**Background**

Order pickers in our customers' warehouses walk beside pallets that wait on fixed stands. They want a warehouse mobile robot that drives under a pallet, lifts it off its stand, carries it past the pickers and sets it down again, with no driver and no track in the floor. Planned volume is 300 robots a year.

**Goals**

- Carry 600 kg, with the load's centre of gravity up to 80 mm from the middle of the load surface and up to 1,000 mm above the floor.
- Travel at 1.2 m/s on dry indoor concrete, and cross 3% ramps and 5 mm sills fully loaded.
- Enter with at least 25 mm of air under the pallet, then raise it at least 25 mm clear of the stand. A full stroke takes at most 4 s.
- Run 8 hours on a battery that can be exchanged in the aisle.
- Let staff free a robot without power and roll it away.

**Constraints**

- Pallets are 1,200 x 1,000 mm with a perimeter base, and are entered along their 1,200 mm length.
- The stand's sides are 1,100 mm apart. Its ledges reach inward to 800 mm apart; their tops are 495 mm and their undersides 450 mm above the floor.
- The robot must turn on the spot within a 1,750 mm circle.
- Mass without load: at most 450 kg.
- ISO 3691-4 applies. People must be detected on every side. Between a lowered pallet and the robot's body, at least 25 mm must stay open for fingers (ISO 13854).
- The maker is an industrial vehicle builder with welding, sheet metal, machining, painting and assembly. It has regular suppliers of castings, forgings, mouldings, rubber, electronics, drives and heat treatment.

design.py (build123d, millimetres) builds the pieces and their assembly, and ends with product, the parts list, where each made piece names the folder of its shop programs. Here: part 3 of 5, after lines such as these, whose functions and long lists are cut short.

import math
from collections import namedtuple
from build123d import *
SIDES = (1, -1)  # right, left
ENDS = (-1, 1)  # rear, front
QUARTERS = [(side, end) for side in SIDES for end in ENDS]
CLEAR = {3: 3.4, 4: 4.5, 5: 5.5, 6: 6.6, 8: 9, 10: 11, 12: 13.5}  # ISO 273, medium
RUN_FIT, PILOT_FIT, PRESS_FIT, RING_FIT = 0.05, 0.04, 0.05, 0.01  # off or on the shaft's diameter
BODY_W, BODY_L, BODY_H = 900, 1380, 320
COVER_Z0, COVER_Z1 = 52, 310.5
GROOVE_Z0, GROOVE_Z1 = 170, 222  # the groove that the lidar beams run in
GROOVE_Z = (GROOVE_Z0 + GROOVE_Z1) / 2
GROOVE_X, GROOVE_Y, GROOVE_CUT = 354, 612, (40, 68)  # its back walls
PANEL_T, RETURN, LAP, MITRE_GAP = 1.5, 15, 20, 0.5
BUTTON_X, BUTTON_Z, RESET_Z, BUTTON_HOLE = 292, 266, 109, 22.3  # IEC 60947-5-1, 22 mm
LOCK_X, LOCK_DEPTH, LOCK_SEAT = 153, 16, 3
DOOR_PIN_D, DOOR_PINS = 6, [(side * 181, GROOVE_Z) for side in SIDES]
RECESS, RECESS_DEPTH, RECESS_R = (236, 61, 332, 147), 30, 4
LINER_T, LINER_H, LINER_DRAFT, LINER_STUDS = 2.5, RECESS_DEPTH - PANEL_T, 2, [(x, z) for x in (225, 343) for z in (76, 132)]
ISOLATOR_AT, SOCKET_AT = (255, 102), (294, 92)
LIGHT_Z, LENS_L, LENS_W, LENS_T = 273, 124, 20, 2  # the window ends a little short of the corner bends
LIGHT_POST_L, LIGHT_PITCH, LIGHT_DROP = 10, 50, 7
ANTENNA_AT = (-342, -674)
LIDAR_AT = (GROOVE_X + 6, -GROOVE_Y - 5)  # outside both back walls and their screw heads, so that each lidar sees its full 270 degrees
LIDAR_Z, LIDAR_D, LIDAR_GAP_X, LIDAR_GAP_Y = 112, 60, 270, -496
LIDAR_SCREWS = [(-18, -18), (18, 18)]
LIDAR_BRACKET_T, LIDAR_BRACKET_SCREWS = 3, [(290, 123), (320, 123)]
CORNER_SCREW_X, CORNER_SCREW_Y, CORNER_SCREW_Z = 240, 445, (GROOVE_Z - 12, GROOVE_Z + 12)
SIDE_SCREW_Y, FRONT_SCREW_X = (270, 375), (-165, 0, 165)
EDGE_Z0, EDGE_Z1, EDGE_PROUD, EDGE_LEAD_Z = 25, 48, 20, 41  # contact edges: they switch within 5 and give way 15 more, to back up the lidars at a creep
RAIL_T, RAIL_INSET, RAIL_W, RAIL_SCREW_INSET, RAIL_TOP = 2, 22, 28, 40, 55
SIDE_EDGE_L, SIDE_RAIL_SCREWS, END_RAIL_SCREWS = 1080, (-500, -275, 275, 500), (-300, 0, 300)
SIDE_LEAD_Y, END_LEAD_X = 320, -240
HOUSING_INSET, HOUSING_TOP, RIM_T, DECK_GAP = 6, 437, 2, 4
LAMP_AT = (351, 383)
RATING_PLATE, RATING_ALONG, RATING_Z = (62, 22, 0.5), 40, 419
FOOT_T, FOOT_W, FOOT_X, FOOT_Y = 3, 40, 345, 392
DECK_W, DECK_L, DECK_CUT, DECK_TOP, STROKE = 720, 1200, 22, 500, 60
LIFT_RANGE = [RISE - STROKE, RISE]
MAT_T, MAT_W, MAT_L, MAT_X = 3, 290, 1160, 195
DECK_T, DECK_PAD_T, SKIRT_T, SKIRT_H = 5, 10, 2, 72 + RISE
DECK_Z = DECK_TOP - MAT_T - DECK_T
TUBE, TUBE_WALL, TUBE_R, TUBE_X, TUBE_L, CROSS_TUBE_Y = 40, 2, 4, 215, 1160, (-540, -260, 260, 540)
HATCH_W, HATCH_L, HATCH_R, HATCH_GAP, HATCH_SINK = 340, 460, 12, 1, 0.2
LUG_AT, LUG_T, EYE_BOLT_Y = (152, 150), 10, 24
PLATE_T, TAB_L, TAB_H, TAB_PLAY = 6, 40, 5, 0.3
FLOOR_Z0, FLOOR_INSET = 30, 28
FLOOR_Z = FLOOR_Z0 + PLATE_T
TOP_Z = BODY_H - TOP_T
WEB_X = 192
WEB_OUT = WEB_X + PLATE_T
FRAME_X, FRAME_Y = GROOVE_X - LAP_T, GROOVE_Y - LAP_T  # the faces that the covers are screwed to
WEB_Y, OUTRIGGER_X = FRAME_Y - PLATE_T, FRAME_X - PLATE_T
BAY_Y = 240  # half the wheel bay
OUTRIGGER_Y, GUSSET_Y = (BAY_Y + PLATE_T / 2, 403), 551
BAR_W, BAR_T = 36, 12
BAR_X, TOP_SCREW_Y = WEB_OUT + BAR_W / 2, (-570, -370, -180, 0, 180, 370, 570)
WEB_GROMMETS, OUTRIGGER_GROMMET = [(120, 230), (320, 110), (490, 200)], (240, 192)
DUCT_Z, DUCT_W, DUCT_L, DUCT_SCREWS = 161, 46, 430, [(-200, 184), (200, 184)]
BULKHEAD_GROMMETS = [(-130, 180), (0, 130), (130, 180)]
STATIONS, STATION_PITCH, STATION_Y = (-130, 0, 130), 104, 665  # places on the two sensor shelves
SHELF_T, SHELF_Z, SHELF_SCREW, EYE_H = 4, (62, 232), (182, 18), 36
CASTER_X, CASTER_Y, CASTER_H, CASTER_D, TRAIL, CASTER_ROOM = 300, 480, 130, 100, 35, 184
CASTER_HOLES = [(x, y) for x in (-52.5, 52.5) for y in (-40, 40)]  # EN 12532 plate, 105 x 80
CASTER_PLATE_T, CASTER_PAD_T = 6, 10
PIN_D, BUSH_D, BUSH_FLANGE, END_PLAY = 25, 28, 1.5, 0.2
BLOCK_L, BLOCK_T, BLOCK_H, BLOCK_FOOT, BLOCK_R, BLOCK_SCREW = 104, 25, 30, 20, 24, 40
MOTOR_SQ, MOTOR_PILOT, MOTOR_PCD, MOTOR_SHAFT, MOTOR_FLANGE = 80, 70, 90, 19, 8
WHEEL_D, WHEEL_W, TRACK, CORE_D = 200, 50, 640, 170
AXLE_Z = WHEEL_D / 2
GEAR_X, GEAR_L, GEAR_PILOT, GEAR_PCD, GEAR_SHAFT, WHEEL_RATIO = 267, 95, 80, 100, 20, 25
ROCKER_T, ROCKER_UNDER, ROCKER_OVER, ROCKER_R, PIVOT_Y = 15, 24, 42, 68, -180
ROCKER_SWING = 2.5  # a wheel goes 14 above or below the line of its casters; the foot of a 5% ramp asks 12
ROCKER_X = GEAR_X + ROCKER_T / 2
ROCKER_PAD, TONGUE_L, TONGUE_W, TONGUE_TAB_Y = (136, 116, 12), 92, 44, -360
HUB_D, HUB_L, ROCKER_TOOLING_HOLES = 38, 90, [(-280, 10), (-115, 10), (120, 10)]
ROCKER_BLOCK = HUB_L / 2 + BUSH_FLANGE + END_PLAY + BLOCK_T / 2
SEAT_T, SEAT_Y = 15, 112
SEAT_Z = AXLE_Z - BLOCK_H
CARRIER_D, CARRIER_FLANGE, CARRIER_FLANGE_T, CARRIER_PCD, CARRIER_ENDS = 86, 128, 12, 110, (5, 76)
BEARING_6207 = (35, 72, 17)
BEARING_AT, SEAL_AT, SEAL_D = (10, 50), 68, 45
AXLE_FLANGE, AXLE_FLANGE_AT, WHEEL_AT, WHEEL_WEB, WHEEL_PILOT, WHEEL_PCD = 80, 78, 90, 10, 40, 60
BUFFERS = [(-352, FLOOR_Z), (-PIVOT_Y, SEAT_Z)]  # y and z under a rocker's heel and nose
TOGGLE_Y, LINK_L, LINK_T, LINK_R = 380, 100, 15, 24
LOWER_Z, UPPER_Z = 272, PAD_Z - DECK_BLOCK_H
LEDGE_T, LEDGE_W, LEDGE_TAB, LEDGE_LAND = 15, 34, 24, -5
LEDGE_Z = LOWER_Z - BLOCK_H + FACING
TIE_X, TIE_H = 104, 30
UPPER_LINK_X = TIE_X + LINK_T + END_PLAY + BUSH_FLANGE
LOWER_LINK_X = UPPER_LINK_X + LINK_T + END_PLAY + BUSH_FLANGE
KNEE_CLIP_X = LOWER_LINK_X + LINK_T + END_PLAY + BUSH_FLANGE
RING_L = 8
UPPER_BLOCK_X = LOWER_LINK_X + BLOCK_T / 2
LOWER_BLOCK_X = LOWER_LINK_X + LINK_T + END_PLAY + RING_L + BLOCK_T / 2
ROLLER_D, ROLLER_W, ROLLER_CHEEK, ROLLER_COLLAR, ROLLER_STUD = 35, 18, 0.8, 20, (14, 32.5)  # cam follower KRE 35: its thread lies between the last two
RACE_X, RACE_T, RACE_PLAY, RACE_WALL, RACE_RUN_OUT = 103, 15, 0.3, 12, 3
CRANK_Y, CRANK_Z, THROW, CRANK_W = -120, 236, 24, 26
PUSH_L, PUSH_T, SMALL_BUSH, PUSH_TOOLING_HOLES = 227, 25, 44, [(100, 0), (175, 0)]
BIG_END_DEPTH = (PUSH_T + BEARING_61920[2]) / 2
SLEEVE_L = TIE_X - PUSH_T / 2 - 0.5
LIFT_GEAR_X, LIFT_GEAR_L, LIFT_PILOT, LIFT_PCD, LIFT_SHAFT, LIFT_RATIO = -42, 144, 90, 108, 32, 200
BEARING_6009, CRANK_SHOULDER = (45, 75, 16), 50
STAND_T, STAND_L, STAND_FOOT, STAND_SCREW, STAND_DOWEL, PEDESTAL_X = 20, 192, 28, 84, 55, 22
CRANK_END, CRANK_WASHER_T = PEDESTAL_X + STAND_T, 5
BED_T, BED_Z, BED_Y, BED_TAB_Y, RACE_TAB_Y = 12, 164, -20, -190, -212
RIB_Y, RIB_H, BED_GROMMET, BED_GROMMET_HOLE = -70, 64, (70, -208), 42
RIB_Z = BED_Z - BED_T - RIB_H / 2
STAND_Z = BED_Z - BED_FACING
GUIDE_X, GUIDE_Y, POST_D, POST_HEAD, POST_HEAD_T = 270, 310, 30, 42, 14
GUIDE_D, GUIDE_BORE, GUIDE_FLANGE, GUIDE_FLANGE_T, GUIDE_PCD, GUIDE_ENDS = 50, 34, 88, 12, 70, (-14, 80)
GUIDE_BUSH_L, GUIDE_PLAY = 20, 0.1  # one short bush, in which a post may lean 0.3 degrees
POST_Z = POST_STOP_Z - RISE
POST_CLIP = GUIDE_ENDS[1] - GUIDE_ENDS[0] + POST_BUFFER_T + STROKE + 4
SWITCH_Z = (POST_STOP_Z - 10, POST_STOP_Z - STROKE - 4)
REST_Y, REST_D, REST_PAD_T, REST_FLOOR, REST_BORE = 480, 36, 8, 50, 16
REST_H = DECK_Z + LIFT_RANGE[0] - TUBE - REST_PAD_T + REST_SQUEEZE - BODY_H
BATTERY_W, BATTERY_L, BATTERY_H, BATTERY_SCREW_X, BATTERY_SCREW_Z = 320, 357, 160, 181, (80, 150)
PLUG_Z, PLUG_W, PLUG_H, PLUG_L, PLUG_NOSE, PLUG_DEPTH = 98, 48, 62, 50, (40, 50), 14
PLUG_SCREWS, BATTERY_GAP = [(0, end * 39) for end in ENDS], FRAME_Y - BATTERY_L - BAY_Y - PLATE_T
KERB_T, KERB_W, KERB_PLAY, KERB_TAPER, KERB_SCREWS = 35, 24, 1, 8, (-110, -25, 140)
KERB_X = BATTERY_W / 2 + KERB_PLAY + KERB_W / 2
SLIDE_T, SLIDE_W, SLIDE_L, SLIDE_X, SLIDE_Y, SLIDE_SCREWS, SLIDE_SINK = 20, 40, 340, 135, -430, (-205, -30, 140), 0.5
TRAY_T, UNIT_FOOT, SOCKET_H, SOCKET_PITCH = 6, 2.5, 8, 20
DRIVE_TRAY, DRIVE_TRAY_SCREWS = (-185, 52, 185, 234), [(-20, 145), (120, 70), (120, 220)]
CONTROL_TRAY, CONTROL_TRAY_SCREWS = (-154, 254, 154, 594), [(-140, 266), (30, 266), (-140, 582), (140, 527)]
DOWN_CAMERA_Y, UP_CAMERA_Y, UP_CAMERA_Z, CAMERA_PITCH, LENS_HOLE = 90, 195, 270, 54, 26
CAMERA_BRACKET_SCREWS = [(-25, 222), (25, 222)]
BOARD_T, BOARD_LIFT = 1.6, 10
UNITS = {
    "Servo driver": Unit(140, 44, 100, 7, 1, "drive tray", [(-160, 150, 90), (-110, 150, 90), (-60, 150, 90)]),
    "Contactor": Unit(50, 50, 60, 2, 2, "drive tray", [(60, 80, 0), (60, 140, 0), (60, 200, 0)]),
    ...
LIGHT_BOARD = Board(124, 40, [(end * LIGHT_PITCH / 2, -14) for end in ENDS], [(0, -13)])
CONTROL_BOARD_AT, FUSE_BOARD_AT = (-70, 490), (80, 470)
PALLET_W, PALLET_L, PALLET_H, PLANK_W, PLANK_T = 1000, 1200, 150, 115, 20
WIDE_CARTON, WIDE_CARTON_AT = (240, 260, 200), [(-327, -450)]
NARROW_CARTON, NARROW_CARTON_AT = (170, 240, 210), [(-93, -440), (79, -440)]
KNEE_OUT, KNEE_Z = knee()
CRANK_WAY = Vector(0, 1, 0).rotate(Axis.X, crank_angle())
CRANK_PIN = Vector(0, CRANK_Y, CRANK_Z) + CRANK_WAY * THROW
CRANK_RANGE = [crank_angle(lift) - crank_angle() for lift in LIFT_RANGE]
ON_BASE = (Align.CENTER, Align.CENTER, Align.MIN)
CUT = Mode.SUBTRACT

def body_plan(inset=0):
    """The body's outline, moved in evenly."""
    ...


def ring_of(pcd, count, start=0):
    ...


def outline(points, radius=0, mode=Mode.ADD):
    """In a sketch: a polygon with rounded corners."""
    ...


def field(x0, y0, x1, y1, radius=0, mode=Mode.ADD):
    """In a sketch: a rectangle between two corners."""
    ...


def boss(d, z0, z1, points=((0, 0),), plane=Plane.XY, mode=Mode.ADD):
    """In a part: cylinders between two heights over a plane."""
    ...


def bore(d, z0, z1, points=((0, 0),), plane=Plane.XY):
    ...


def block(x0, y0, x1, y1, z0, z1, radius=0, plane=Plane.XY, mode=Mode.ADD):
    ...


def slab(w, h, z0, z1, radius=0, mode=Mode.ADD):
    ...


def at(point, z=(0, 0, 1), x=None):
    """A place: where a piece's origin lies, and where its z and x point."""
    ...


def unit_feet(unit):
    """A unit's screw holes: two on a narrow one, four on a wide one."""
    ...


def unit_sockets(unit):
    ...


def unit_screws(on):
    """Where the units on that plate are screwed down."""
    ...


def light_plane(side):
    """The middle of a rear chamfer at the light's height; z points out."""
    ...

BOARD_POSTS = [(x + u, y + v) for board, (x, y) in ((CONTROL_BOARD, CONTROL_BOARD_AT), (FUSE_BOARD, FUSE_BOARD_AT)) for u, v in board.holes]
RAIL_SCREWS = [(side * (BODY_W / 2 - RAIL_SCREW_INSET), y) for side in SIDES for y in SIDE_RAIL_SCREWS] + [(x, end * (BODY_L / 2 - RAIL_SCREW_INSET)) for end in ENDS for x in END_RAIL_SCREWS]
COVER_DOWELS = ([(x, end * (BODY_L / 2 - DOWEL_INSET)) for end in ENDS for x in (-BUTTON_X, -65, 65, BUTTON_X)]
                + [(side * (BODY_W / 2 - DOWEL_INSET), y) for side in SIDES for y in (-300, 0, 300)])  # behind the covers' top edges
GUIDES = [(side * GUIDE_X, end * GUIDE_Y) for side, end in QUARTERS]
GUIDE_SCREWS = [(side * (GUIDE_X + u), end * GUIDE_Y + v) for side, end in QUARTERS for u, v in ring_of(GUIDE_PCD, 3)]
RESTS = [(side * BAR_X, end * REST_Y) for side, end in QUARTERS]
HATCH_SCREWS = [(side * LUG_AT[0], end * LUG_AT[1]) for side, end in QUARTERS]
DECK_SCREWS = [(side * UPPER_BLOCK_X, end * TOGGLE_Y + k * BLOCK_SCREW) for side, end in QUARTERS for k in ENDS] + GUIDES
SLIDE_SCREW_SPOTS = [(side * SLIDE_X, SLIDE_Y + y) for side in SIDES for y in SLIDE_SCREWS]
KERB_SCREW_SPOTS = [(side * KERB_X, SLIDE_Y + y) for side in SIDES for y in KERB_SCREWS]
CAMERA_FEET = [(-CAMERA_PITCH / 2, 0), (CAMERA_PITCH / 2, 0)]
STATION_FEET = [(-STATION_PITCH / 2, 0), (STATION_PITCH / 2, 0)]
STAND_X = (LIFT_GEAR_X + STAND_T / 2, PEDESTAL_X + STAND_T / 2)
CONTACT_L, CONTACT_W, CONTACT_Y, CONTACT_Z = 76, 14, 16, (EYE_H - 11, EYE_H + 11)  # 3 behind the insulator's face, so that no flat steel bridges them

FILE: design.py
def make_charging_contact():
    with BuildPart() as contact:
        slab(CONTACT_L, CONTACT_W, 0, 5, 3)
        slab(CONTACT_L + 4, CONTACT_W + 4, -2, 0, 3)  # moulded into the block
    return contact.part


def make_marker_camera():
    """Its flange bears at z = 0, and it looks toward -z."""
    with BuildPart() as camera:
        slab(CAMERA_PITCH + 12, 36, 0, UNIT_FOOT, 4)
        slab(40, 36, UNIT_FOOT, 30, 4)
        boss(LENS_HOLE - 2, -8, 0)
        bore(16, -8, -6)
        boss(12, 30, 36)
        bore(CLEAR[4], 0, UNIT_FOOT, CAMERA_FEET)
    return camera.part


def make_unit(name, finned=False, corner=3):
    """A bought box on a screw flange, with keyed sockets on top."""
    unit = UNITS[name]
    with BuildPart() as case:
        slab(unit.length + 24, unit.width, 0, UNIT_FOOT, 4)
        with BuildSketch(Plane.XY.offset(UNIT_FOOT)):
            RectangleRounded(unit.length, unit.width, corner)
            if finned:
                with GridLocations(10, unit.width, int(unit.length / 10) - 1, 2):
                    Rectangle(6, unit.width / 3, mode=CUT)
        extrude(amount=unit.height - UNIT_FOOT)
        with BuildSketch(Plane.XY.offset(unit.height)):
            with Locations(*unit_sockets(unit)):
                Polygon((-7, -6), (7, -6), (7, 3), (4, 6), (-7, 6), align=None)
        extrude(amount=SOCKET_H)
        bore(CLEAR[4], 0, UNIT_FOOT, unit_feet(unit))
    return case.part


def make_battery():
    """Its face plate bears on the rear wall at z = 0, and the cells lie toward -z; y is the height above the floor."""
    bottom = FLOOR_Z + SLIDE_T
    with BuildPart() as pack:
        block(-BATTERY_W / 2, bottom, BATTERY_W / 2, bottom + BATTERY_H, -BATTERY_L, -1, 4)
        block(-BATTERY_W / 2, bottom + 10, BATTERY_W / 2, bottom + 108, -1, 0)
        block(-WEB_X, bottom + 10, WEB_X, bottom + 108, 0, 3, 6)
        bore(CLEAR[6], 0, 3, [(side * BATTERY_SCREW_X, z) for side in SIDES for z in BATTERY_SCREW_Z])
        with BuildSketch(Plane.XZ.offset(-bottom - 70)):  # handle
            field(-130, -10, 10, 42, 12)
            field(-118, -20, -2, 30, 5, CUT)
        extrude(amount=18)
        with BuildSketch(Plane.XY.offset(-BATTERY_L)), Locations((0, PLUG_Z)):  # the socket in its far end
            RectangleRounded(PLUG_NOSE[0] + 0.4, PLUG_NOSE[1] + 0.4, 5)
        extrude(amount=PLUG_DEPTH, mode=CUT)
    return pack.part


def make_battery_plug():
    """Its flange lies on the rear bulkhead at z = 0; its nose floats, and finds the pack's socket as that slides home."""
    with BuildPart() as plug_body:
        slab(*PLUG_NOSE, 0, BATTERY_GAP + PLUG_DEPTH, 5)
        chamfer(plug_body.edges().group_by(Axis.Z)[-1], 3)
        slab(30, 2 * PLUG_SCREWS[1][1] + 14, 0, UNIT_FOOT, 5)
        slab(PLUG_W, PLUG_H, -PLUG_L, 0, 5)
        bore(CLEAR[5], 0, UNIT_FOOT, PLUG_SCREWS)
    return plug_body.part


def make_side_contact_edge():
    """A rubber switching strip with a sticky back, which lies at y = 0."""
    with BuildPart() as edge:
        block(-SIDE_EDGE_L / 2, -RAIL_INSET - EDGE_PROUD, SIDE_EDGE_L / 2, 0, EDGE_Z0, EDGE_Z1)
        fillet(edge.edges().filter_by(Axis.X).group_by(Axis.Y)[0], 9)
        boss(6, -12, 0, [(SIDE_LEAD_Y, EDGE_LEAD_Z)], Plane.XZ)
    return edge.part


def make_end_contact_edge():
    back = BODY_L / 2 - RAIL_INSET
    with BuildPart() as edge:
        with BuildSketch(Plane.XY.offset(EDGE_Z0)):
            outline(body_plan(-EDGE_PROUD), 25)
        extrude(amount=EDGE_Z1 - EDGE_Z0)
        fillet(edge.edges().filter_by(Axis.Z, reverse=True), 9)
        with BuildSketch():
            outline(body_plan(RAIL_INSET))
            field(-BODY_W, -SIDE_EDGE_L / 2 - 2, BODY_W, BODY_L)
        extrude(amount=COVER_Z0, mode=CUT)
        boss(6, back - 12, back, [(END_LEAD_X, EDGE_LEAD_Z)], Plane.XZ)
    return edge.part


# ---------------------------------------------------------------- the load

def make_pallet():
    """ISO 6780, 1200 x 1000, with a perimeter base."""
    x, y = (PALLET_W - PLANK_W) / 2, (PALLET_L - PLANK_W) / 2
    with BuildPart() as pallet:
        with BuildSketch():
            Rectangle(PALLET_W, PALLET_L)
            with GridLocations(x, 0, 2, 1):
                Rectangle(x - PLANK_W, 2 * y - PLANK_W, mode=CUT)
        extrude(amount=PLANK_T)
        with GridLocations(x, y, 3, 3):
            Box(PLANK_W, PLANK_W, PALLET_H - 2 * PLANK_T, align=ON_BASE)
        with Locations((0, 0, PALLET_H - 2 * PLANK_T)), GridLocations(0, y, 1, 3):
            Box(PALLET_W, PLANK_W, PLANK_T, align=ON_BASE)
        with Locations((0, 0, PALLET_H - PLANK_T)), GridLocations(150, 0, 7, 1):
            Box(100, PALLET_L, PLANK_T, align=ON_BASE)
    return pallet.part


def make_carton(width, length, height):
    with BuildPart() as carton:
        Box(width, length, height, align=ON_BASE)
        chamfer(carton.edges(), 3)
    return carton.part


# ---------------------------------------------------------------- where the copies stand

UP, DOWN, AHEAD, BEHIND, RIGHT, LEFT = (0, 0, 1), (0, 0, -1), (0, 1, 0), (0, -1, 0), (1, 0, 0), (-1, 0, 0)
HALF_TURN, FLIP = Rot(0, 0, 180), Rot(180, 0, 0)


def across(x, y=0, z=0):
    """A plate that stands along the robot: its x is the robot's y, its y is up."""
    return at((x, y, z), RIGHT)


def facing(y, x=0, z=0):
    """A plate or fitting whose z looks to the rear."""
    return at((x, y, z), BEHIND)


def upright(side, y):
    """A cross plate about y, with its x outward."""
    return at((0, y + side * PLATE_T / 2, 0), (0, -side, 0), (side, 0, 0))


def level(x, y, top, t):
    """A level plate in each quarter, with its x and y outward: two of them lie upside down."""
    return [at((side * x, end * y, top - t * (side == end)), (0, 0, side * end), (side, 0, 0)) for side, end in QUARTERS]


def both_ends(*places):
    """The body is alike from both ends: each place, and the one diagonally opposite."""
    return [turn * place for place in places for turn in (Location(), HALF_TURN)]


def on_axles(*depths):
    return [at((side * (GEAR_X + z), 0, AXLE_Z), (side, 0, 0), UP) for side in SIDES for z in depths]


def on(places, z, points=((0, 0),), turn=Location()):
    """Places on each of some pieces."""
    return [place * Pos(x, y, z) * turn for place in places for x, y in points]


def on_shafts(x, y, z):
    """Both ends of the rear shaft, then of the front one, with z outward."""
    return [at((side * x, end * TOGGLE_Y + y, z), (side, 0, 0)) for end in ENDS for side in SIDES]


REAR, RECESS_Y = -BODY_L / 2, RECESS_DEPTH - BODY_L / 2
TRAY_Z = FLOOR_Z + TRAY_T
REAR_KNEE, FRONT_KNEE = (Vector(0, end * TOGGLE_Y + KNEE_OUT, KNEE_Z) for end in ENDS)
AT = {}

# Frame
AT["Floor plate"] = [Pos(0, 0, FLOOR_Z0)]
AT["Web"] = [across(WEB_X), across(-WEB_OUT)]
AT["Rear wall"], AT["Front wall"] = [facing(-WEB_Y)], [facing(FRAME_Y)]
AT["Rear bulkhead"], AT["Front bulkhead"] = [facing(-BAY_Y)], [facing(BAY_Y + PLATE_T)]
AT["Rear bay wall"], AT["Bay wall"], AT["Rear outrigger"], AT["Outrigger"] = ([upright(side, end * y) for side in SIDES] for y in OUTRIGGER_Y for end in ENDS)
AT["Caster gusset"] = [upright(side, end * GUSSET_Y) for side, end in QUARTERS]
AT["Caster pad"] = level(CASTER_X, CASTER_Y, CASTER_H + CASTER_PAD_T, CASTER_PAD_T)[1::2]
AT["Rocker seat"], AT["Buffer seat"] = (level(ROCKER_X, 0, SEAT_Z, SEAT_T)[k::2] for k in (0, 1))
AT["Pivot ledge"] = [at((side * WEB_X, end * TOGGLE_Y, LEDGE_Z - LEDGE_T), UP, (side, 0, 0)) for side, end in QUARTERS]
AT["Lift bed"], AT["Bed rib"] = [Pos(0, 0, BED_Z - BED_T)], [facing(RIB_Y + PLATE_T / 2, 0, RIB_Z)]
AT["Roller track"] = [across(RACE_X), across(-RACE_X - RACE_T)]
AT["Top bar"] = [at((side * BAR_X, 0, TOP_Z - BAR_T), UP, AHEAD) for side in SIDES]
AT["Cover rail"] = [at((side * OUTRIGGER_X, 0, GROOVE_Z), (side, 0, 0), (0, end, 0)) for side, end in QUARTERS]
AT["Top plate"] = [Pos(0, 0, TOP_Z)]
AT["Top screw"] = [Pos(side * BAR_X, y, BODY_H) for side in SIDES for y in TOP_SCREW_Y]
AT["Cable duct"] = both_ends(at((WEB_OUT, 0, 0), UP, BEHIND))
AT["Duct screw"] = on(both_ends(across(WEB_OUT)), RAIL_T, DUCT_SCREWS)
CROSS_PLATES = ("Rear bay wall", "Bay wall", "Rear outrigger", "Outrigger")
AT["Grommet"] = [place for name, points in (("Web", WEB_GROMMETS), *[(plate, [OUTRIGGER_GROMMET]) for plate in CROSS_PLATES], ("Front bulkhead", BULKHEAD_GROMMETS))
                 for place in on(AT[name], PLATE_T / 2, points)]
AT["Bed grommet"] = on(AT["Lift bed"], BED_T / 2, [BED_GROMMET])

# Casters
AT["Caster plate"] = AT["Caster fork"] = [Pos(side * CASTER_X, end * CASTER_Y, 0) for side, end in QUARTERS]
AT["Caster wheel"] = [place * across(0, -TRAIL, CASTER_D / 2) for place in AT["Caster fork"]]
AT["Caster screw"] = on(AT["Caster plate"], CASTER_H - CASTER_PLATE_T, CASTER_HOLES, FLIP)

# Wheel drives
AT["Rocker"] = [across(side * ROCKER_X - ROCKER_T / 2, 0, AXLE_Z) for side in SIDES]
AT["Rocker hub"] = AT["Rocker pin"] = [across(side * ROCKER_X, PIVOT_Y, AXLE_Z) for side in SIDES]
AT["Rocker bush"] = [place * turn * Pos(0, 0, -HUB_L / 2) for place in AT["Rocker hub"] for turn in (FLIP, Location())]
AT["Rocker pad"] = [at((side * CASTER_X, -CASTER_Y, CASTER_H + ROCKER_PAD[2] * (side < 0)), (0, 0, side), (side, 0, 0)) for side in SIDES]
AT["Rocker buffer"] = [Pos(side * ROCKER_X, y, z) for side in SIDES for y, z in BUFFERS]
AT["Bearing spacer"] = on_axles(BEARING_AT[0] + BEARING_6207[2])
AT["Bearing carrier"] = AT["Axle"] = AT["Wheel gear case"] = AT["Wheel gear output"] = on_axles(0)
AT["Axle bearing inner"] = AT["Axle bearing outer"] = on_axles(*BEARING_AT)
AT["Lip seal"], AT["Axle circlip"] = on_axles(SEAL_AT), on_axles(BEARING_AT[0] - 1.5)
AT["Carrier screw"] = on(on_axles(0), ROCKER_T + CARRIER_FLANGE_T, ring_of(CARRIER_PCD, 4))
AT["Wheel gear screw"] = on(on_axles(0), ROCKER_T + CARRIER_FLANGE_T, ring_of(GEAR_PCD, 4, 45))
AT["Wheel core"] = AT["Wheel tread"] = on_axles(TRACK / 2 - GEAR_X)
AT["Wheel screw"] = on(on_axles(0), WHEEL_AT + WHEEL_WEB, ring_of(WHEEL_PCD, 6))

# Lift drive, and the three motors
AT["Lift gear case"] = AT["Gearbox stand"] = [across(LIFT_GEAR_X, CRANK_Y, CRANK_Z)]
AT["Lift gear output"] = [at((LIFT_GEAR_X, CRANK_Y, CRANK_Z), RIGHT, CRANK_WAY)]
AT["Lift gear screw"] = on(AT["Gearbox stand"], STAND_T, ring_of(LIFT_PCD, 4, 45))
AT["Motor stator"] = on_axles(-GEAR_L) + on(AT["Lift gear case"], -LIFT_GEAR_L)
AT["Motor rotor"] = AT["Motor brake"] = AT["Motor encoder"] = AT["Motor stator"]
AT["Wheel gear input"], AT["Lift gear input"] = AT["Motor stator"][:2], AT["Motor stator"][2:]
AT["Motor screw"] = on(AT["Motor stator"], -MOTOR_FLANGE, ring_of(MOTOR_PCD, 4, 45), FLIP)
AT["Crank"] = [at((0, CRANK_Y, CRANK_Z), RIGHT, CRANK_WAY)]
AT["Pedestal"] = [across(PEDESTAL_X, CRANK_Y, CRANK_Z)]
AT["Pedestal bearing inner"] = AT["Pedestal bearing outer"] = on(AT["Crank"], CRANK_END - BEARING_6009[2])
AT["Crank washer"], AT["Crank screw"] = on(AT["Crank"], CRANK_END), on(AT["Crank"], CRANK_END + CRANK_WASHER_T)
AT["Stand screw"] = [Pos(x, CRANK_Y + end * STAND_SCREW, STAND_Z + STAND_FOOT) for x in STAND_X for end in ENDS]
AT["Stand dowel"] = [Pos(x, CRANK_Y - STAND_DOWEL, STAND_Z - 10) for x in STAND_X]
AT["Push rod"] = [at(CRANK_PIN, LEFT, REAR_KNEE - CRANK_PIN) * Pos(0, 0, -PUSH_T / 2)]
AT["Big end bearing inner"] = AT["Big end bearing outer"] = on(AT["Push rod"], PUSH_T - BIG_END_DEPTH)
AT["Small end bush"] = on(AT["Push rod"], 0, [(PUSH_L, 0)])

# Toggles: rear lower, rear upper, front lower, front upper
TOGGLES = [(Vector(0, end * TOGGLE_Y, z), knee_at, x) for end, knee_at in zip(ENDS, (REAR_KNEE, FRONT_KNEE)) for z, x in ((LOWER_Z, LOWER_LINK_X), (UPPER_Z, UPPER_LINK_X))]
LINKS = [at((pivot + knee_at) / 2, (side, 0, 0), knee_at - pivot) * Pos(0, 0, x) for pivot, knee_at, x in TOGGLES for side in SIDES]
AT["Toggle link"], AT["Scissor link"] = (on(links, LINK_T, turn=FLIP) for links in (LINKS[:2] + LINKS[4:], LINKS[2:4]))
AT["Roller stud"] = AT["Roller ring"] = on(LINKS[2:4], 0, [(1.5 * LINK_L, 0)])
AT["Roller nut"] = on(AT["Roller stud"], LINK_T)
AT["Link bush"] = on(LINKS, 0, [(end * LINK_L / 2, 0) for end in ENDS])
AT["Link screw"] = on(LINKS, LINK_T)
AT["Lower spacer"], AT["Upper spacer"] = ([at((pivot + knee_at) / 2, RIGHT, knee_at - pivot) for pivot, knee_at, _ in TOGGLES[k::2]] for k in (0, 1))
AT["Lower shaft"], AT["Upper shaft"] = ([at(pivot, RIGHT) for pivot, _, _ in TOGGLES[k::2]] for k in (0, 1))
AT["Knee shaft"] = [at(REAR_KNEE, RIGHT), at(FRONT_KNEE, RIGHT)]
AT["Knee sleeve"] = on_shafts(TIE_X - SLEEVE_L - 0.1, KNEE_OUT, KNEE_Z)[:2]
AT["Tie rod"] = [at((side * (TIE_X + LINK_T), KNEE_OUT, KNEE_Z), (-side, 0, 0)) for side in SIDES]
AT["Thrust washer"] = on_shafts(KNEE_CLIP_X - BUSH_FLANGE, KNEE_OUT, KNEE_Z) + on_shafts(LOWER_LINK_X - BUSH_FLANGE, 0, UPPER_Z)
AT["Knee circlip"] = on_shafts(KNEE_CLIP_X + 0.05, KNEE_OUT, KNEE_Z)
AT["Thrust ring"] = on_shafts(LOWER_BLOCK_X - BLOCK_T / 2 - RING_L, 0, LOWER_Z)
AT["Pivot block"] = ([across(side * ROCKER_X + k * ROCKER_BLOCK - BLOCK_T / 2, PIVOT_Y, AXLE_Z) for side in SIDES for k in SIDES]
                     + [across(side * LOWER_BLOCK_X - BLOCK_T / 2, end * TOGGLE_Y, LOWER_Z) for end in ENDS for side in SIDES])
AT["Deck block"] = [at((side * UPPER_BLOCK_X - BLOCK_T / 2, end * TOGGLE_Y, UPPER_Z), RIGHT, BEHIND) for end in ENDS for side in SIDES]
AT["Set screw"] = [place * at((0, (PIN_D - RUN_FIT) / 2 + 10, BLOCK_T / 2), AHEAD) for place in AT["Pivot block"] + AT["Deck block"]]
AT["Block screw"] = [place * at((end * BLOCK_SCREW, BLOCK_FOOT - BLOCK_H, BLOCK_T / 2), AHEAD) for place in AT["Pivot block"] for end in ENDS]

# Guides, rests and deck
AT["Guide housing"] = [at((side * GUIDE_X, end * GUIDE_Y, BODY_H), UP, (side, 0, 0)) for side, end in QUARTERS]
AT["Guide bush"] = on(AT["Guide housing"], GUIDE_ENDS[1] - GUIDE_BUSH_L)
AT["Guide screw"] = [Pos(x, y, BODY_H + GUIDE_FLANGE_T) for x, y in GUIDE_SCREWS]
AT["Guide post"] = [Pos(x, y, POST_Z) for x, y in GUIDES]
AT["Post buffer"], AT["Post circlip"] = AT["Guide post"], on(AT["Guide post"], POST_CLIP + 0.05)
AT["Lift switch"] = [across(WEB_OUT, -GUIDE_Y, z) for z in SWITCH_Z]
AT["Rest pillar"] = [Pos(x, y, BODY_H) for x, y in RESTS]
AT["Rest screw"], AT["Rest pad"] = on(AT["Rest pillar"], REST_FLOOR), on(AT["Rest pillar"], REST_H)
AT["Deck plate"] = AT["Deck hatch"] = [Pos(0, 0, DECK_Z)]
AT["Hatch lug"] = level(*LUG_AT, DECK_Z, LUG_T)
AT["Hatch screw"] = on(AT["Deck hatch"], DECK_T - HATCH_SINK, HATCH_SCREWS)
AT["Deck skirt"] = both_ends(Pos(0, 0, DECK_Z - SKIRT_H))
AT["Deck beam"] = [at((side * TUBE_X, 0, DECK_Z - TUBE / 2), AHEAD) for side in SIDES]
AT["Deck rib"] = [across(0, y, DECK_Z - TUBE / 2) for y in CROSS_TUBE_Y]

AT["Pivot pad"] = [at((side * UPPER_BLOCK_X, end * TOGGLE_Y, DECK_Z), DOWN, (side, 0, 0)) for side, end in QUARTERS]
AT["Post pad"] = [at((side * GUIDE_X, end * GUIDE_Y, DECK_Z), DOWN, (-side, 0, 0)) for side, end in QUARTERS]
AT["Deck screw"] = [Pos(x, y, DECK_Z) for x, y in DECK_SCREWS]
AT["Grip mat"] = both_ends(Pos(MAT_X, 0, DECK_TOP - MAT_T))

# Covers
AT["Upper lidar corner"] = AT["Lower lidar corner"] = AT["Upper plain corner"] = AT["Lower plain corner"] = both_ends(Location())
AT["Corner screw"] = ([at((side * CORNER_SCREW_X, end * GROOVE_Y, z), (0, end, 0)) for end in ENDS for side in SIDES for z in CORNER_SCREW_Z]
                      + [at((side * GROOVE_X, end * CORNER_SCREW_Y, z), (side, 0, 0)) for side, end in QUARTERS for z in CORNER_SCREW_Z])
AT["Upper door panel"] = AT["Lower door panel"] = [Pos(0, REAR, 0)]
AT["Upper front panel"] = AT["Lower front panel"] = [HALF_TURN * Pos(0, REAR, 0)]
AT["Upper side panel"] = AT["Lower side panel"] = both_ends(at((BODY_W / 2, 0, 0), UP, AHEAD))
AT["Panel screw"] = ([at((side * GROOVE_X, end * y, GROOVE_Z), (side, 0, 0)) for side, end in QUARTERS for y in SIDE_SCREW_Y]
                     + [at((x, GROOVE_Y, GROOVE_Z), AHEAD) for x in FRONT_SCREW_X])
AT["Lock cup"] = [facing(REAR, side * LOCK_X, BUTTON_Z) for side in SIDES]
AT["Lock screw"] = on(AT["Lock cup"], -LOCK_SEAT)
AT["Lock post"] = [facing(-FRAME_Y, side * LOCK_X, BUTTON_Z) for side in SIDES]
AT["Lock post nut"] = on(AT["Lock post"], -PLATE_T, turn=FLIP)
AT["Door pin"] = [at((x, -FRAME_Y, z), AHEAD) for x, z in DOOR_PINS]
AT["Cover dowel"] = [Pos(x, y, BODY_H - 20) for x, y in COVER_DOWELS]
AT["Side edge rail"] = AT["Side contact edge"] = both_ends(at((BODY_W / 2 - RAIL_INSET, 0, 0), UP, AHEAD))
AT["End edge rail"] = AT["End contact edge"] = both_ends(Location())
AT["Rail screw"] = [at((x, y, FLOOR_Z0 - RAIL_T), DOWN) for x, y in RAIL_SCREWS]
AT["Housing wall"], AT["Housing rim"] = both_ends(Pos(0, 0, BODY_H)), [Pos(0, 0, HOUSING_TOP - RIM_T)]
AT["Housing foot"] = [at((side * FOOT_X, end * FOOT_Y, BODY_H), UP, (side, 0, 0)) for side, end in QUARTERS]
AT["Foot screw"] = on(AT["Housing foot"], FOOT_T)
AT["Rating plate"] = [at((*body_plan(HOUSING_INSET)[7], RATING_Z), light_plane(-1).z_dir, light_plane(-1).x_dir) * Pos(-RATING_ALONG, 0)]

# Fittings in the covers
LIGHTS = both_ends(*[Location(light_plane(side)) for side in SIDES])
AT["Light lens"], AT["Light board"] = on(LIGHTS, -PANEL_T - LENS_T), on(LIGHTS, -PANEL_T - LIGHT_POST_L - BOARD_T, [(0, -LIGHT_DROP)])
AT["Weld bush"] = on(AT["Light board"], BOARD_T + LIGHT_POST_L, LIGHT_BOARD.holes, FLIP)
AT["Light screw"] = on(AT["Light board"], 0, LIGHT_BOARD.holes, FLIP)
AT["Stop collar"] = both_ends(facing(REAR, BUTTON_X, BUTTON_Z))
AT["Stop button"] = on(AT["Stop collar"], 1)
AT["Lit button"] = both_ends(facing(REAR, -BUTTON_X, BUTTON_Z))
AT["Reset button"] = both_ends(facing(REAR, -BUTTON_X, RESET_Z))
AT["Recess liner"] = both_ends(facing(RECESS_Y))
AT["Weld stud"], AT["Liner nut"] = (on(AT["Recess liner"], z, LINER_STUDS, FLIP) for z in (LINER_H, LINER_H - LINER_T))
AT["Isolator knob"], AT["Brake release"] = ([place] for place in on(AT["Recess liner"], LINER_T, [ISOLATOR_AT]))
AT["Charging socket"], AT["Loudspeaker"] = ([place] for place in on(AT["Recess liner"], LINER_T, [SOCKET_AT]))
AT["Isolator block"] = on(AT["Isolator knob"], -LINER_T, turn=FLIP)
AT["Button nut"] = (on(AT["Stop collar"] + AT["Lit button"] + AT["Reset button"], -PANEL_T, turn=FLIP)
                    + on(AT["Brake release"], -LINER_T, turn=FLIP) + on(AT["Lock cup"], -PANEL_T, turn=FLIP))
AT["Socket nut"] = on(AT["Recess liner"], 0, [SOCKET_AT], FLIP)
AT["Antenna"] = both_ends(Pos(*ANTENNA_AT, GROOVE_Z0))
AT["Lift lamp"] = both_ends(facing(REAR + HOUSING_INSET, *LAMP_AT))
AT["Thin nut"] = on(AT["Antenna"], -PANEL_T, turn=FLIP) + on(AT["Lift lamp"], -PANEL_T, turn=FLIP) + on(AT["Lift switch"], -PLATE_T, turn=FLIP)

# Sensors
AT["Lidar"] = AT["Lidar bracket"] = both_ends(Pos(*LIDAR_AT, LIDAR_Z))
AT["Lidar screw"] = on(AT["Lidar"], -LIDAR_BRACKET_T, LIDAR_SCREWS, FLIP)
AT["Sensor shelf"] = [Pos(0, FRAME_Y, z) for z in SHELF_Z]
LOW_STATIONS, HIGH_STATIONS = ([Pos(x, STATION_Y, z) for x in STATIONS] for z in SHELF_Z)
AT["Depth camera"], AT["Charging block"] = LOW_STATIONS[::2], LOW_STATIONS[1:2]
AT["Navigation camera"], AT["Screen"] = HIGH_STATIONS[1:2], HIGH_STATIONS[2:]
AT["Charging contact"] = [LOW_STATIONS[1] * at((0, CONTACT_Y, z), AHEAD) for z in CONTACT_Z]
AT["Station screw"] = on(LOW_STATIONS + HIGH_STATIONS[1:], UNIT_FOOT, STATION_FEET)
AT["Window pane"] = [place * facing(BODY_L / 2 - PANEL_T - STATION_Y, 0, EYE_H) for place in AT["Depth camera"] + HIGH_STATIONS[1:]] + [Pos(0, UP_CAMERA_Y, DECK_Z - LENS_T)]
AT["Camera bracket"] = [Pos(0, BAY_Y, 0)]
AT["Marker camera"] = [at((0, DOWN_CAMERA_Y, TRAY_Z), UP, AHEAD), at((0, UP_CAMERA_Y, UP_CAMERA_Z), DOWN)]
AT["Camera screw"] = on(AT["Marker camera"], UNIT_FOOT, CAMERA_FEET)
AT["Bracket screw"] = (on(both_ends(facing(-GUSSET_Y - PLATE_T / 2)), LIDAR_BRACKET_T, LIDAR_BRACKET_SCREWS)
                       + [at((side * SHELF_SCREW[0], FRAME_Y + SHELF_T, z + SHELF_SCREW[1]), AHEAD) for z in SHELF_Z for side in SIDES]
                       + on([facing(BAY_Y)], SHELF_T, CAMERA_BRACKET_SCREWS))

# Battery, trays and boards
AT["Battery"] = [facing(-FRAME_Y)]
AT["Battery screw"] = on(AT["Battery"], 3, [(side * BATTERY_SCREW_X, z) for side in SIDES for z in BATTERY_SCREW_Z])
AT["Battery plug"] = [facing(-BAY_Y - PLATE_T, 0, PLUG_Z)]
AT["Plug screw"] = on(AT["Battery plug"], UNIT_FOOT, PLUG_SCREWS)
AT["Battery guide"] = [at((side * KERB_X, SLIDE_Y, FLOOR_Z + KERB_T * (side < 0)), (0, 0, side), AHEAD) for side in SIDES]
AT["Battery guide screw"] = [Pos(x, y, FLOOR_Z + KERB_T) for x, y in KERB_SCREW_SPOTS]
AT["Battery slide"] = [across(side * SLIDE_X - SLIDE_W / 2, SLIDE_Y, FLOOR_Z) for side in SIDES]
AT["Slide screw"] = [Pos(x, y, FLOOR_Z + SLIDE_T - SLIDE_SINK) for x, y in SLIDE_SCREW_SPOTS]
AT["Drive tray"] = AT["Control tray"] = [Pos(0, 0, FLOOR_Z)]
AT["Tray screw"] = [Pos(x, y, TRAY_Z) for x, y in DRIVE_TRAY_SCREWS + CONTROL_TRAY_SCREWS]
AT.update({name: [Pos(x, y, {"bed": BED_Z, "floor": FLOOR_Z}.get(unit.on, TRAY_Z)) * Rot(0, 0, turn) for x, y, turn in unit.places] for name, unit in UNITS.items()})
AT["Drive unit screw"], AT["Control unit screw"] = ([Pos(x, y, TRAY_Z + UNIT_FOOT) for x, y in unit_screws(tray)] for tray in ("drive tray", "control tray"))
AT["Frame unit screw"] = [Pos(x, y, z + UNIT_FOOT) for plate, z in (("bed", BED_Z), ("floor", FLOOR_Z)) for x, y in unit_screws(plate)]
AT["Board post"] = [Pos(x, y, TRAY_Z) for x, y in BOARD_POSTS]
AT["Board screw"] = on(AT["Board post"], BOARD_LIFT + BOARD_T)
AT["Control board"], AT["Fuse board"] = [Pos(*CONTROL_BOARD_AT, TRAY_Z + BOARD_LIFT)], [Pos(*FUSE_BOARD_AT, TRAY_Z + BOARD_LIFT)]

# The load
AT["Pallet"] = [Pos(0, 0, DECK_TOP)]
AT["Wide carton"], AT["Narrow carton"] = ([Pos(x, y, DECK_TOP + PALLET_H + tier * size[2]) for x, y in spots for tier in (0, 1)]
                                          for size, spots in ((WIDE_CARTON, WIDE_CARTON_AT), (NARROW_CARTON, NARROW_CARTON_AT)))


def placed(name, piece):
    return [place * piece for place in AT[name]]


def every(*names):
    """The names of all copies of these pieces."""
    return [f"{name}-{k + 1}" for name in names for k in range(len(AT[name]))]


def some(name, *numbers):
    return [f"{name}-{k}" for k in numbers]


def share(k, of, *names):
    """The k-th of so many equal shares of each piece's copies."""
    return [copy for name in names for size in [len(AT[name]) // of] for copy in every(name)[(k - 1) * size:k * size]]


# ---------------------------------------------------------------- what moves

DRIVE_SIDES = {1: "right", 2: "left"}
CASTERS = {1: "rear right", 2: "front right", 3: "rear left", 4: "front left"}
LINK_PAIRS = {1: "rear lower links", 2: "rear upper links", 3: "front lower links", 4: "front upper links"}
LINK_COPIES = some("Toggle link", 1, 2) + every("Scissor link") + some("Toggle link", 3, 4, 5, 6)
SPACERS = {1: "Lower spacer-1", 2: "Upper spacer-1", 3: "Lower spacer-2", 4: "Upper spacer-2"}
MOTOR_CASE = ("Motor stator", "Motor brake", "Motor encoder")

BODIES = {
    "frame": ["Floor plate-1"],
    "deck": every("Deck plate", "Deck skirt", "Deck beam", "Deck rib", "Pivot pad", "Post pad", "Deck screw", "Grip mat", "Deck block", "Upper shaft", "Guide post",
                  "Post buffer", "Post circlip", "Deck hatch", "Hatch lug", "Hatch screw",
                  "Pallet", "Wide carton", "Narrow carton") + share(3, 3, "Set screw") + share(2, 2, "Thrust washer") + ["Window pane-5"],
    "crank": every("Crank", "Lift gear output", "Pedestal bearing inner", "Big end bearing inner", "Crank washer", "Crank screw"),
    "lift rotor": ["Motor rotor-3", "Lift gear input-1"],
    "push rod": every("Push rod", "Big end bearing outer", "Small end bush"),
    "tie frame": every("Tie rod", "Knee shaft", "Knee sleeve", "Knee circlip") + share(1, 2, "Thrust washer"),
}
for k, pair in LINK_PAIRS.items():
    BODIES[pair] = LINK_COPIES[2 * k - 2:2 * k] + share(k, 4, "Link bush", "Link screw") + [SPACERS[k]]
BODIES["rear upper links"] += every("Roller stud", "Roller nut")
for k, side in DRIVE_SIDES.items():
    BODIES[f"{side} track roller"] = [f"Roller ring-{k}"]
    BODIES[f"{side} rocker"] = (share(k, 2, "Rocker", "Rocker hub", "Rocker bush", "Rocker pad", "Bearing carrier", "Axle bearing outer", "Lip seal", "Carrier screw",
                                      "Wheel gear case", "Wheel gear screw") + share(k, 3, *MOTOR_CASE, "Motor screw") + share(2 * k - 1, 4, "Caster plate", "Caster screw"))
    BODIES[f"{side} wheel"] = share(k, 2, "Axle", "Wheel core", "Wheel tread", "Wheel screw", "Axle bearing inner", "Bearing spacer", "Axle circlip", "Wheel gear output")
    BODIES[f"{side} rotor"] = [f"Motor rotor-{k}", f"Wheel gear input-{k}"]
for k, corner in CASTERS.items():
    BODIES[f"{corner} swivel"], BODIES[f"{corner} caster"] = [f"Caster fork-{k}"], [f"Caster wheel-{k}"]


def hinge(body, parent, point, axis=RIGHT, **more):
    return {"name": body, "type": "hinge", "on": parent, "moves": body, "at": list(point), "axis": axis, **more}


JOINTS = [
    hinge("crank", "frame", (0, CRANK_Y, CRANK_Z), range=CRANK_RANGE),
    hinge("lift rotor", "frame", AT["Motor rotor"][2].position),
    hinge("push rod", "crank", CRANK_PIN),
    hinge("rear lower links", "frame", TOGGLES[0][0]),
    hinge("front lower links", "frame", TOGGLES[2][0]),
    hinge("tie frame", "rear lower links", REAR_KNEE),
    hinge("rear upper links", "tie frame", REAR_KNEE),
    hinge("front upper links", "tie frame", FRONT_KNEE),
    {"name": "lift", "type": "slide", "on": "frame", "moves": "deck", "at": [0, 0, DECK_Z], "axis": UP, "range": LIFT_RANGE},
]
for k, side in DRIVE_SIDES.items():
    JOINTS += [hinge(f"{side} rocker", "frame", AT["Rocker pin"][k - 1].position, range=[-ROCKER_SWING, ROCKER_SWING]),  # it swings only where the floor is uneven
               hinge(f"{side} wheel", f"{side} rocker", AT["Wheel core"][k - 1].position),
               hinge(f"{side} rotor", f"{side} rocker", AT["Motor rotor"][k - 1].position),
               hinge(f"{side} track roller", "rear upper links", on(AT["Roller ring"], -ROLLER_W / 2)[k - 1].position)]
for k, corner in CASTERS.items():
    JOINTS += [hinge(f"{corner} swivel", {1: "right rocker", 3: "left rocker"}.get(k, "frame"), AT["Caster fork"][k - 1].position + (0, 0, CASTER_H - 15), UP),
               hinge(f"{corner} caster", f"{corner} swivel", AT["Caster wheel"][k - 1].position)]


# ---------------------------------------------------------------- joins

def pairs(kind, firsts, seconds):
    """Joins each of the firsts to its share of the seconds."""
    size = len(seconds) // len(firsts)
    return [[copy, firsts[k // size], kind] for k, copy in enumerate(seconds)]


CORNERS = {band: every(f"{band} lidar corner", f"{band} plain corner") for band in ("Upper", "Lower")}
JOINS = [
    # MAG fillet welds
    *pairs("weld", ["Floor plate-1"], every("Web", "Rear wall", "Front wall", "Rear bulkhead", "Front bulkhead", *CROSS_PLATES, "Caster gusset")),
    *[[wall, web, "weld"] for web in every("Web") for wall in every("Rear wall", "Front wall", "Rear bulkhead", "Front bulkhead", "Lift bed", "Bed rib")],
    *[join for plate in (*CROSS_PLATES, "Caster gusset", "Caster pad", "Rocker seat", "Buffer seat", "Pivot ledge", "Top bar") for join in pairs("weld", every("Web"), every(plate))],
    *pairs("weld", ["Lift bed-1"], every("Rear bulkhead", "Bed rib", "Roller track")),
    *pairs("weld", every("Rear bay wall", "Bay wall"), every("Rocker seat", "Buffer seat")),
    *pairs("weld", every("Outrigger"), every("Caster pad")), *pairs("weld", some("Caster gusset", 2, 4), every("Caster pad")),
    *pairs("weld", every(*CROSS_PLATES), 2 * some("Cover rail", 1, 3, 2, 4)),
    *pairs("weld", every("Rocker"), every("Rocker hub")), *pairs("weld", every("Rocker"), every("Rocker pad")),
    *pairs("weld", ["Deck plate-1"], every("Deck beam", "Deck rib", "Pivot pad", "Post pad", "Hatch lug", "Deck skirt")),
    *[join for pad in ("Pivot pad", "Post pad", "Hatch lug") for join in pairs("weld", every("Deck beam"), every(pad))],
    *[[rib, beam, "weld"] for rib in every("Deck rib") for beam in every("Deck beam")],
    # TIG stitches on the sheet; the door's lap is spot welded, and studs and bushes are shot on by capacitor discharge
    *pairs("weld", ["Housing rim-1"], every("Housing wall")), *pairs("weld", every("Housing wall"), some("Housing foot", 1, 3, 2, 4)),
    [*every("Housing wall"), "weld"], [*every("Deck skirt"), "weld"], ["Upper door panel-1", "Lower door panel-1", "weld"],
    *pairs("weld", CORNERS["Upper"], every("Weld bush")), *pairs("weld", every("Lower lidar corner"), every("Weld stud")),
    *pairs("weld", ["Lower door panel-1"], every("Door pin")),
    # Press fits. Lip seals are sold 0.3 over size and dowels as m6, set with retaining compound; both are drawn at their nominal size
    *pairs("press", every("Rocker hub"), every("Rocker bush")), *pairs("press", LINK_COPIES, every("Link bush")),
    *pairs("press", ["Push rod-1"], every("Big end bearing outer", "Small end bush")), *pairs("press", every("Guide housing"), every("Guide bush")),
    *pairs("press", every("Bearing carrier"), every("Axle bearing outer")), *pairs("press", every("Axle"), every("Axle bearing inner")),
    *pairs("press", every("Bearing carrier"), every("Lip seal")),
    ["Pedestal bearing outer-1", "Pedestal-1", "press"], *pairs("press", ["Crank-1"], every("Pedestal bearing inner", "Big end bearing inner")),
    *pairs("press", ["Lift bed-1"], every("Stand dowel")), *pairs("press", ["Top plate-1"], every("Cover dowel")),
    *[[rod, shaft, "press"] for rod in every("Tie rod") for shaft in every("Knee shaft")],
    *pairs("press", list(SPACERS.values()), LINK_COPIES),
    # Circlips are spread with pliers, and spring into their grooves
    *pairs("snap", every("Axle"), every("Axle circlip")), *pairs("snap", every("Knee shaft"), every("Knee circlip")),
    *pairs("snap", every("Guide post"), every("Post circlip")),
    # Rubber is bonded with contact adhesive; panes, lenses, rating plate and contact edges stick by acrylic tape, drawn without its thickness
    *pairs("glue", ["Deck plate-1"], every("Grip mat")), ["Window pane-5", "Deck hatch-1", "glue"], ["Rating plate-1", "Housing wall-1", "glue"],
    *pairs("glue", every("Rest pillar"), every("Rest pad")), *pairs("glue", every("Guide post"), every("Post buffer")),
    *pairs("glue", CORNERS["Upper"], every("Light lens")), *pairs("glue", every("Lower front panel", "Upper front panel"), every("Window pane")[:4]),
    *pairs("glue", every("Side edge rail", "End edge rail"), every("Side contact edge", "End contact edge")),
    # The load
    *[["Pallet-1", mat, "rests"] for mat in every("Grip mat")],
    *pairs("rests", ["Pallet-1"], every("Wide carton", "Narrow carton")[::2]),
    *pairs("rests", every("Wide carton", "Narrow carton")[::2], every("Wide carton", "Narrow carton")[1::2]),
]


# ---------------------------------------------------------------- order of assembly

def put(copies, way=None, travel=60):
    step = {"put": [copies] if isinstance(copies, str) else copies}
    return {**step, "from": way, "travel": travel} if way else step


def aside(name, way, travel, *steps):
    """Builds a group on the bench, then puts it in."""
    return [{"group": name, "steps": list(steps)}, put("@" + name, way, travel)]


def frame_steps():
    steps = [put("Floor plate-1"),
             *aside("spine", UP, 350, put("Web-1"), put(["Rear bulkhead-1", "Front bulkhead-1", *share(1, 2, "Pivot ledge")], LEFT),
                    *aside("ribbed bed", LEFT, 450, put("Lift bed-1"), put("Bed rib-1", DOWN), put(every("Roller track"), UP)),
                    *aside("left web", LEFT, 60, put("Web-2"), put(share(2, 2, "Pivot ledge"), RIGHT))),
             put(every("Rear wall", "Front wall"), UP, 350)]
    for k, out in ((1, RIGHT), (2, LEFT)):
        steps += [put(share(k, 2, *CROSS_PLATES, "Caster gusset"), out, 300),
                  put(share(k, 2, "Caster pad", "Rocker seat", "Buffer seat"), out, 300), put(f"Top bar-{k}", UP), put(share(k, 2, "Cover rail"), out, 80)]
    return steps


def drive_steps(k):
    side, out, inward = DRIVE_SIDES[k], (RIGHT, LEFT)[k - 1], (LEFT, RIGHT)[k - 1]
    first, second = 2 * k - 1, 2 * k
    return [*aside(f"{side} drive", out, 480,
                   put(f"Rocker-{k}"), put(f"Rocker hub-{k}", out, 100), put(f"Rocker pad-{k}", UP),
                   put(f"Rocker bush-{first}", RIGHT), put(f"Rocker bush-{second}", LEFT), put(f"Rocker pin-{k}", out, 160),
                   put(f"Pivot block-{first}", RIGHT), put(f"Pivot block-{second}", LEFT), put(some("Set screw", first, second), UP, 80),
                   *aside(f"{side} hub", out, 100,
                          put(f"Bearing carrier-{k}"), put([f"Axle bearing outer-{first}", f"Axle bearing inner-{first}"], inward), put(f"Bearing spacer-{k}", out),
                          put([f"Axle bearing outer-{second}", f"Axle bearing inner-{second}"], out), put(f"Lip seal-{k}", out),
                          put(f"Axle-{k}", out, 100), put(f"Axle circlip-{k}", inward)),
                   put(share(k, 2, "Carrier screw"), out, 110),
                   put(share(k, 2, "Wheel gear case", "Wheel gear input", "Wheel gear output"), inward, 130), put(share(k, 2, "Wheel gear screw"), out, 120),
                   put(share(k, 3, *MOTOR_CASE, "Motor rotor"), inward), put(share(k, 3, "Motor screw"), inward, 200),
                   put(share(k, 2, "Wheel core", "Wheel tread"), out), put(share(k, 2, "Wheel screw"), out)),
            put(share(k, 4, "Block screw"), UP, 300),
            {"put": [f"Cable duct-{k}"], "path": [[10 * out[0], 0, 0], [0, 0, 60], [250 * out[0], 0, 0]]}, put(share(k, 2, "Duct screw"), out, 260)]


def link_steps(k, out):
    """A bushed link goes onto its two shafts, and is screwed to its spacer."""
    inward = tuple(-v for v in out)
    return [*aside(f"link {k}", out, 120, put(LINK_COPIES[k - 1]), put(share(k, 8, "Link bush"), inward)), put(f"Link screw-{k}", out, 120)]


def lift_steps():
    return aside("lift", UP, 350,
                 put("Tie rod-1"), put(every("Knee shaft"), LEFT, 100), put("Knee sleeve-1", LEFT, 300),
                 *aside("bushed push rod", LEFT, 200, put("Push rod-1"), put(every("Big end bearing outer", "Big end bearing inner"), LEFT), put("Small end bush-1", LEFT)),
                 put("Knee sleeve-2", LEFT, 200), put("Tie rod-2", LEFT, 100),
                 *[step for k in (3, 7, 1, 5) for step in link_steps(k, RIGHT)[:2]],
                 put(every("Lower spacer", "Upper spacer"), LEFT, 350), put(some("Link screw", 1, 3, 5, 7), RIGHT, 120), put(every("Lower shaft", "Upper shaft"), LEFT, 400),
                 *[step for k in (4, 8, 2, 6) for step in link_steps(k, LEFT)],
                 *[put(copies[first::2], out, 100) for first, out in ((0, RIGHT), (1, LEFT))
                   for copies in (every("Thrust washer", "Thrust ring"), every("Knee circlip"), share(2, 2, "Pivot block") + every("Deck block"))],
                 put(share(2, 3, "Set screw"), UP, 220), put(share(3, 3, "Set screw"), DOWN, 30),
                 *aside("lift gearbox", LEFT, 260,
                        put("Gearbox stand-1"), put(every("Lift gear case", "Lift gear input", "Lift gear output"), LEFT, 110),
                        put(every("Lift gear screw"), RIGHT, 120), put("Crank-1", RIGHT, 80)),
                 *aside("pedestal", RIGHT, 200, put("Pedestal-1"), put(every("Pedestal bearing outer", "Pedestal bearing inner"), RIGHT)),
                 put("Crank washer-1", RIGHT, 180), put("Crank screw-1", RIGHT, 200))


def corner_steps():
    steps = []
    for k, (side, end) in enumerate(((1, -1), (-1, 1), (-1, -1), (1, 1)), 1):
        n, out, inward, corner = 2 - k % 2, (0, end, 0), (0, -end, 0), (side, end, 0)
        light = Plane(LIGHTS[k - 1]).z_dir
        if k <= 2:
            upper = [put(f"Stop collar-{n}", out), put(f"Stop button-{n}", out)]
            knob, socket, nut = (("Isolator knob-1", "Charging socket-1", "Isolator block-1"), ("Brake release-1", "Loudspeaker-1", "Button nut-7"))[n - 1]
            lower = [put(share(n, 2, "Weld stud"), inward, 300), put(f"Recess liner-{n}", inward, 300), put(share(n, 2, "Liner nut"), inward, 300),
                     put([knob, socket], out, 80), put([nut, f"Socket nut-{n}"], inward, 280)]
        else:
            upper = [put(f"Lit button-{n}", out)]
            lower = [put(f"Antenna-{n}", UP), put(f"Thin nut-{n}", DOWN, 40), put(f"Reset button-{n}", out), put(f"Button nut-{k + 2}", inward, 300)]
        steps += aside(f"corner {k}", corner, 300, put(CORNERS["Lower"][k - 1]), *lower,
                       *aside(f"upper corner {k}", UP, 80, put(CORNERS["Upper"][k - 1]),
                              *[put(share(k, 4, name), list(-light), 300) for name in ("Weld bush", "Light lens", "Light board", "Light screw")],
                              *upper, put(f"Button nut-{k}", inward, 300)))
    return steps + [put(share(k, 4, "Corner screw"), way, 110) for k, way in enumerate((BEHIND, AHEAD, RIGHT, LEFT), 1)]


def units_on(*plates):
    return every(*[name for name, unit in UNITS.items() if unit.on in plates])


# Screws of casters, drives, lift and deck, and the buffers, go in with threadlocker. Weldments are drilled and coated before anything
# is fitted to them, and the harness is laid before the top plate goes on
ORDER = [
    *frame_steps(),
    put(every("Grommet")[:6], RIGHT, 20), put(every("Grommet")[6:], AHEAD, 20),
    put("Bed grommet-1", UP, 20), {"put": ["Battery plug-1"], "path": [[0, -70, 0], [0, 0, 300]]}, put(every("Plug screw"), BEHIND, 420),
    put(every("Battery slide"), BEHIND, 420), put(every("Slide screw"), UP, 300),
    *[{"put": [f"Battery guide-{k}"], "path": [[0, 0, 30], [-50 * side, 0, 0], [0, -420, 0]]} for k, side in enumerate(SIDES, 1)], put(every("Battery guide screw"), UP, 300),
    put(every("Rocker buffer"), UP, 280), *drive_steps(1), *drive_steps(2),
    *[put(share(k, 4, "Caster plate", "Caster fork", "Caster wheel"), DOWN, 150) for k in CASTERS], put(every("Caster screw"), DOWN, 170),
    put(units_on("bed"), UP, 320), put(every("Charging module", "Converter 24 V", "Converter 12 V"), RIGHT, 220), put(every("Braking resistor", "Buffer battery"), LEFT, 220),
    put(every("Frame unit screw"), UP, 320),
    *aside("drive tray", UP, 320, put("Drive tray-1"), put(units_on("drive tray") + ["Marker camera-1"], UP, 150), put(every("Drive unit screw") + share(1, 2, "Camera screw"), UP, 150)),
    *aside("control tray", UP, 320, put("Control tray-1"), put(every("Board post"), UP), put(every("Control board", "Fuse board"), UP), put(every("Board screw"), UP),
           put(units_on("control tray"), UP, 120), put(every("Control unit screw"), UP, 120)),
    put(every("Tray screw"), UP, 320),
    *aside("upper marker camera", UP, 130, put("Camera bracket-1"), put("Marker camera-2", DOWN, 100), put(share(2, 2, "Camera screw"), DOWN, 100)),
    {"put": share(5, 5, "Bracket screw"), "path": [[0, -90, 0], [0, 0, 150]]},
    *aside("lower shelf", AHEAD, 100, put("Sensor shelf-1"), put(every("Depth camera"), UP), put(every("Charging block", "Charging contact"), UP),
           put(every("Station screw")[:6], UP, 90)),
    *aside("upper shelf", AHEAD, 100, put("Sensor shelf-2"), put(every("Navigation camera", "Screen"), UP), put(every("Station screw")[6:], UP, 90)),
    put(some("Bracket screw", 5, 6, 7, 8), AHEAD, 100),
    *[step for k, way in ((1, BEHIND), (2, AHEAD)) for step in
      (*aside(f"lidar {k}", way, 160, put(f"Lidar bracket-{k}"), put(f"Lidar-{k}", UP, 130), put(share(k, 2, "Lidar screw"), DOWN)), put(share(k, 5, "Bracket screw"), way, 160))],
    put(every("Lock post"), BEHIND, 130), {"put": every("Lock post nut"), "path": [[0, 20, 0], [0, 0, 80]]},
    put(every("Lift switch"), RIGHT, 260), put(share(3, 3, "Thin nut"), LEFT, 30),
    put(every("Stand dowel"), UP, 200), *lift_steps(), put(every("Stand screw") + share(2, 2, "Block screw"), UP, 350),
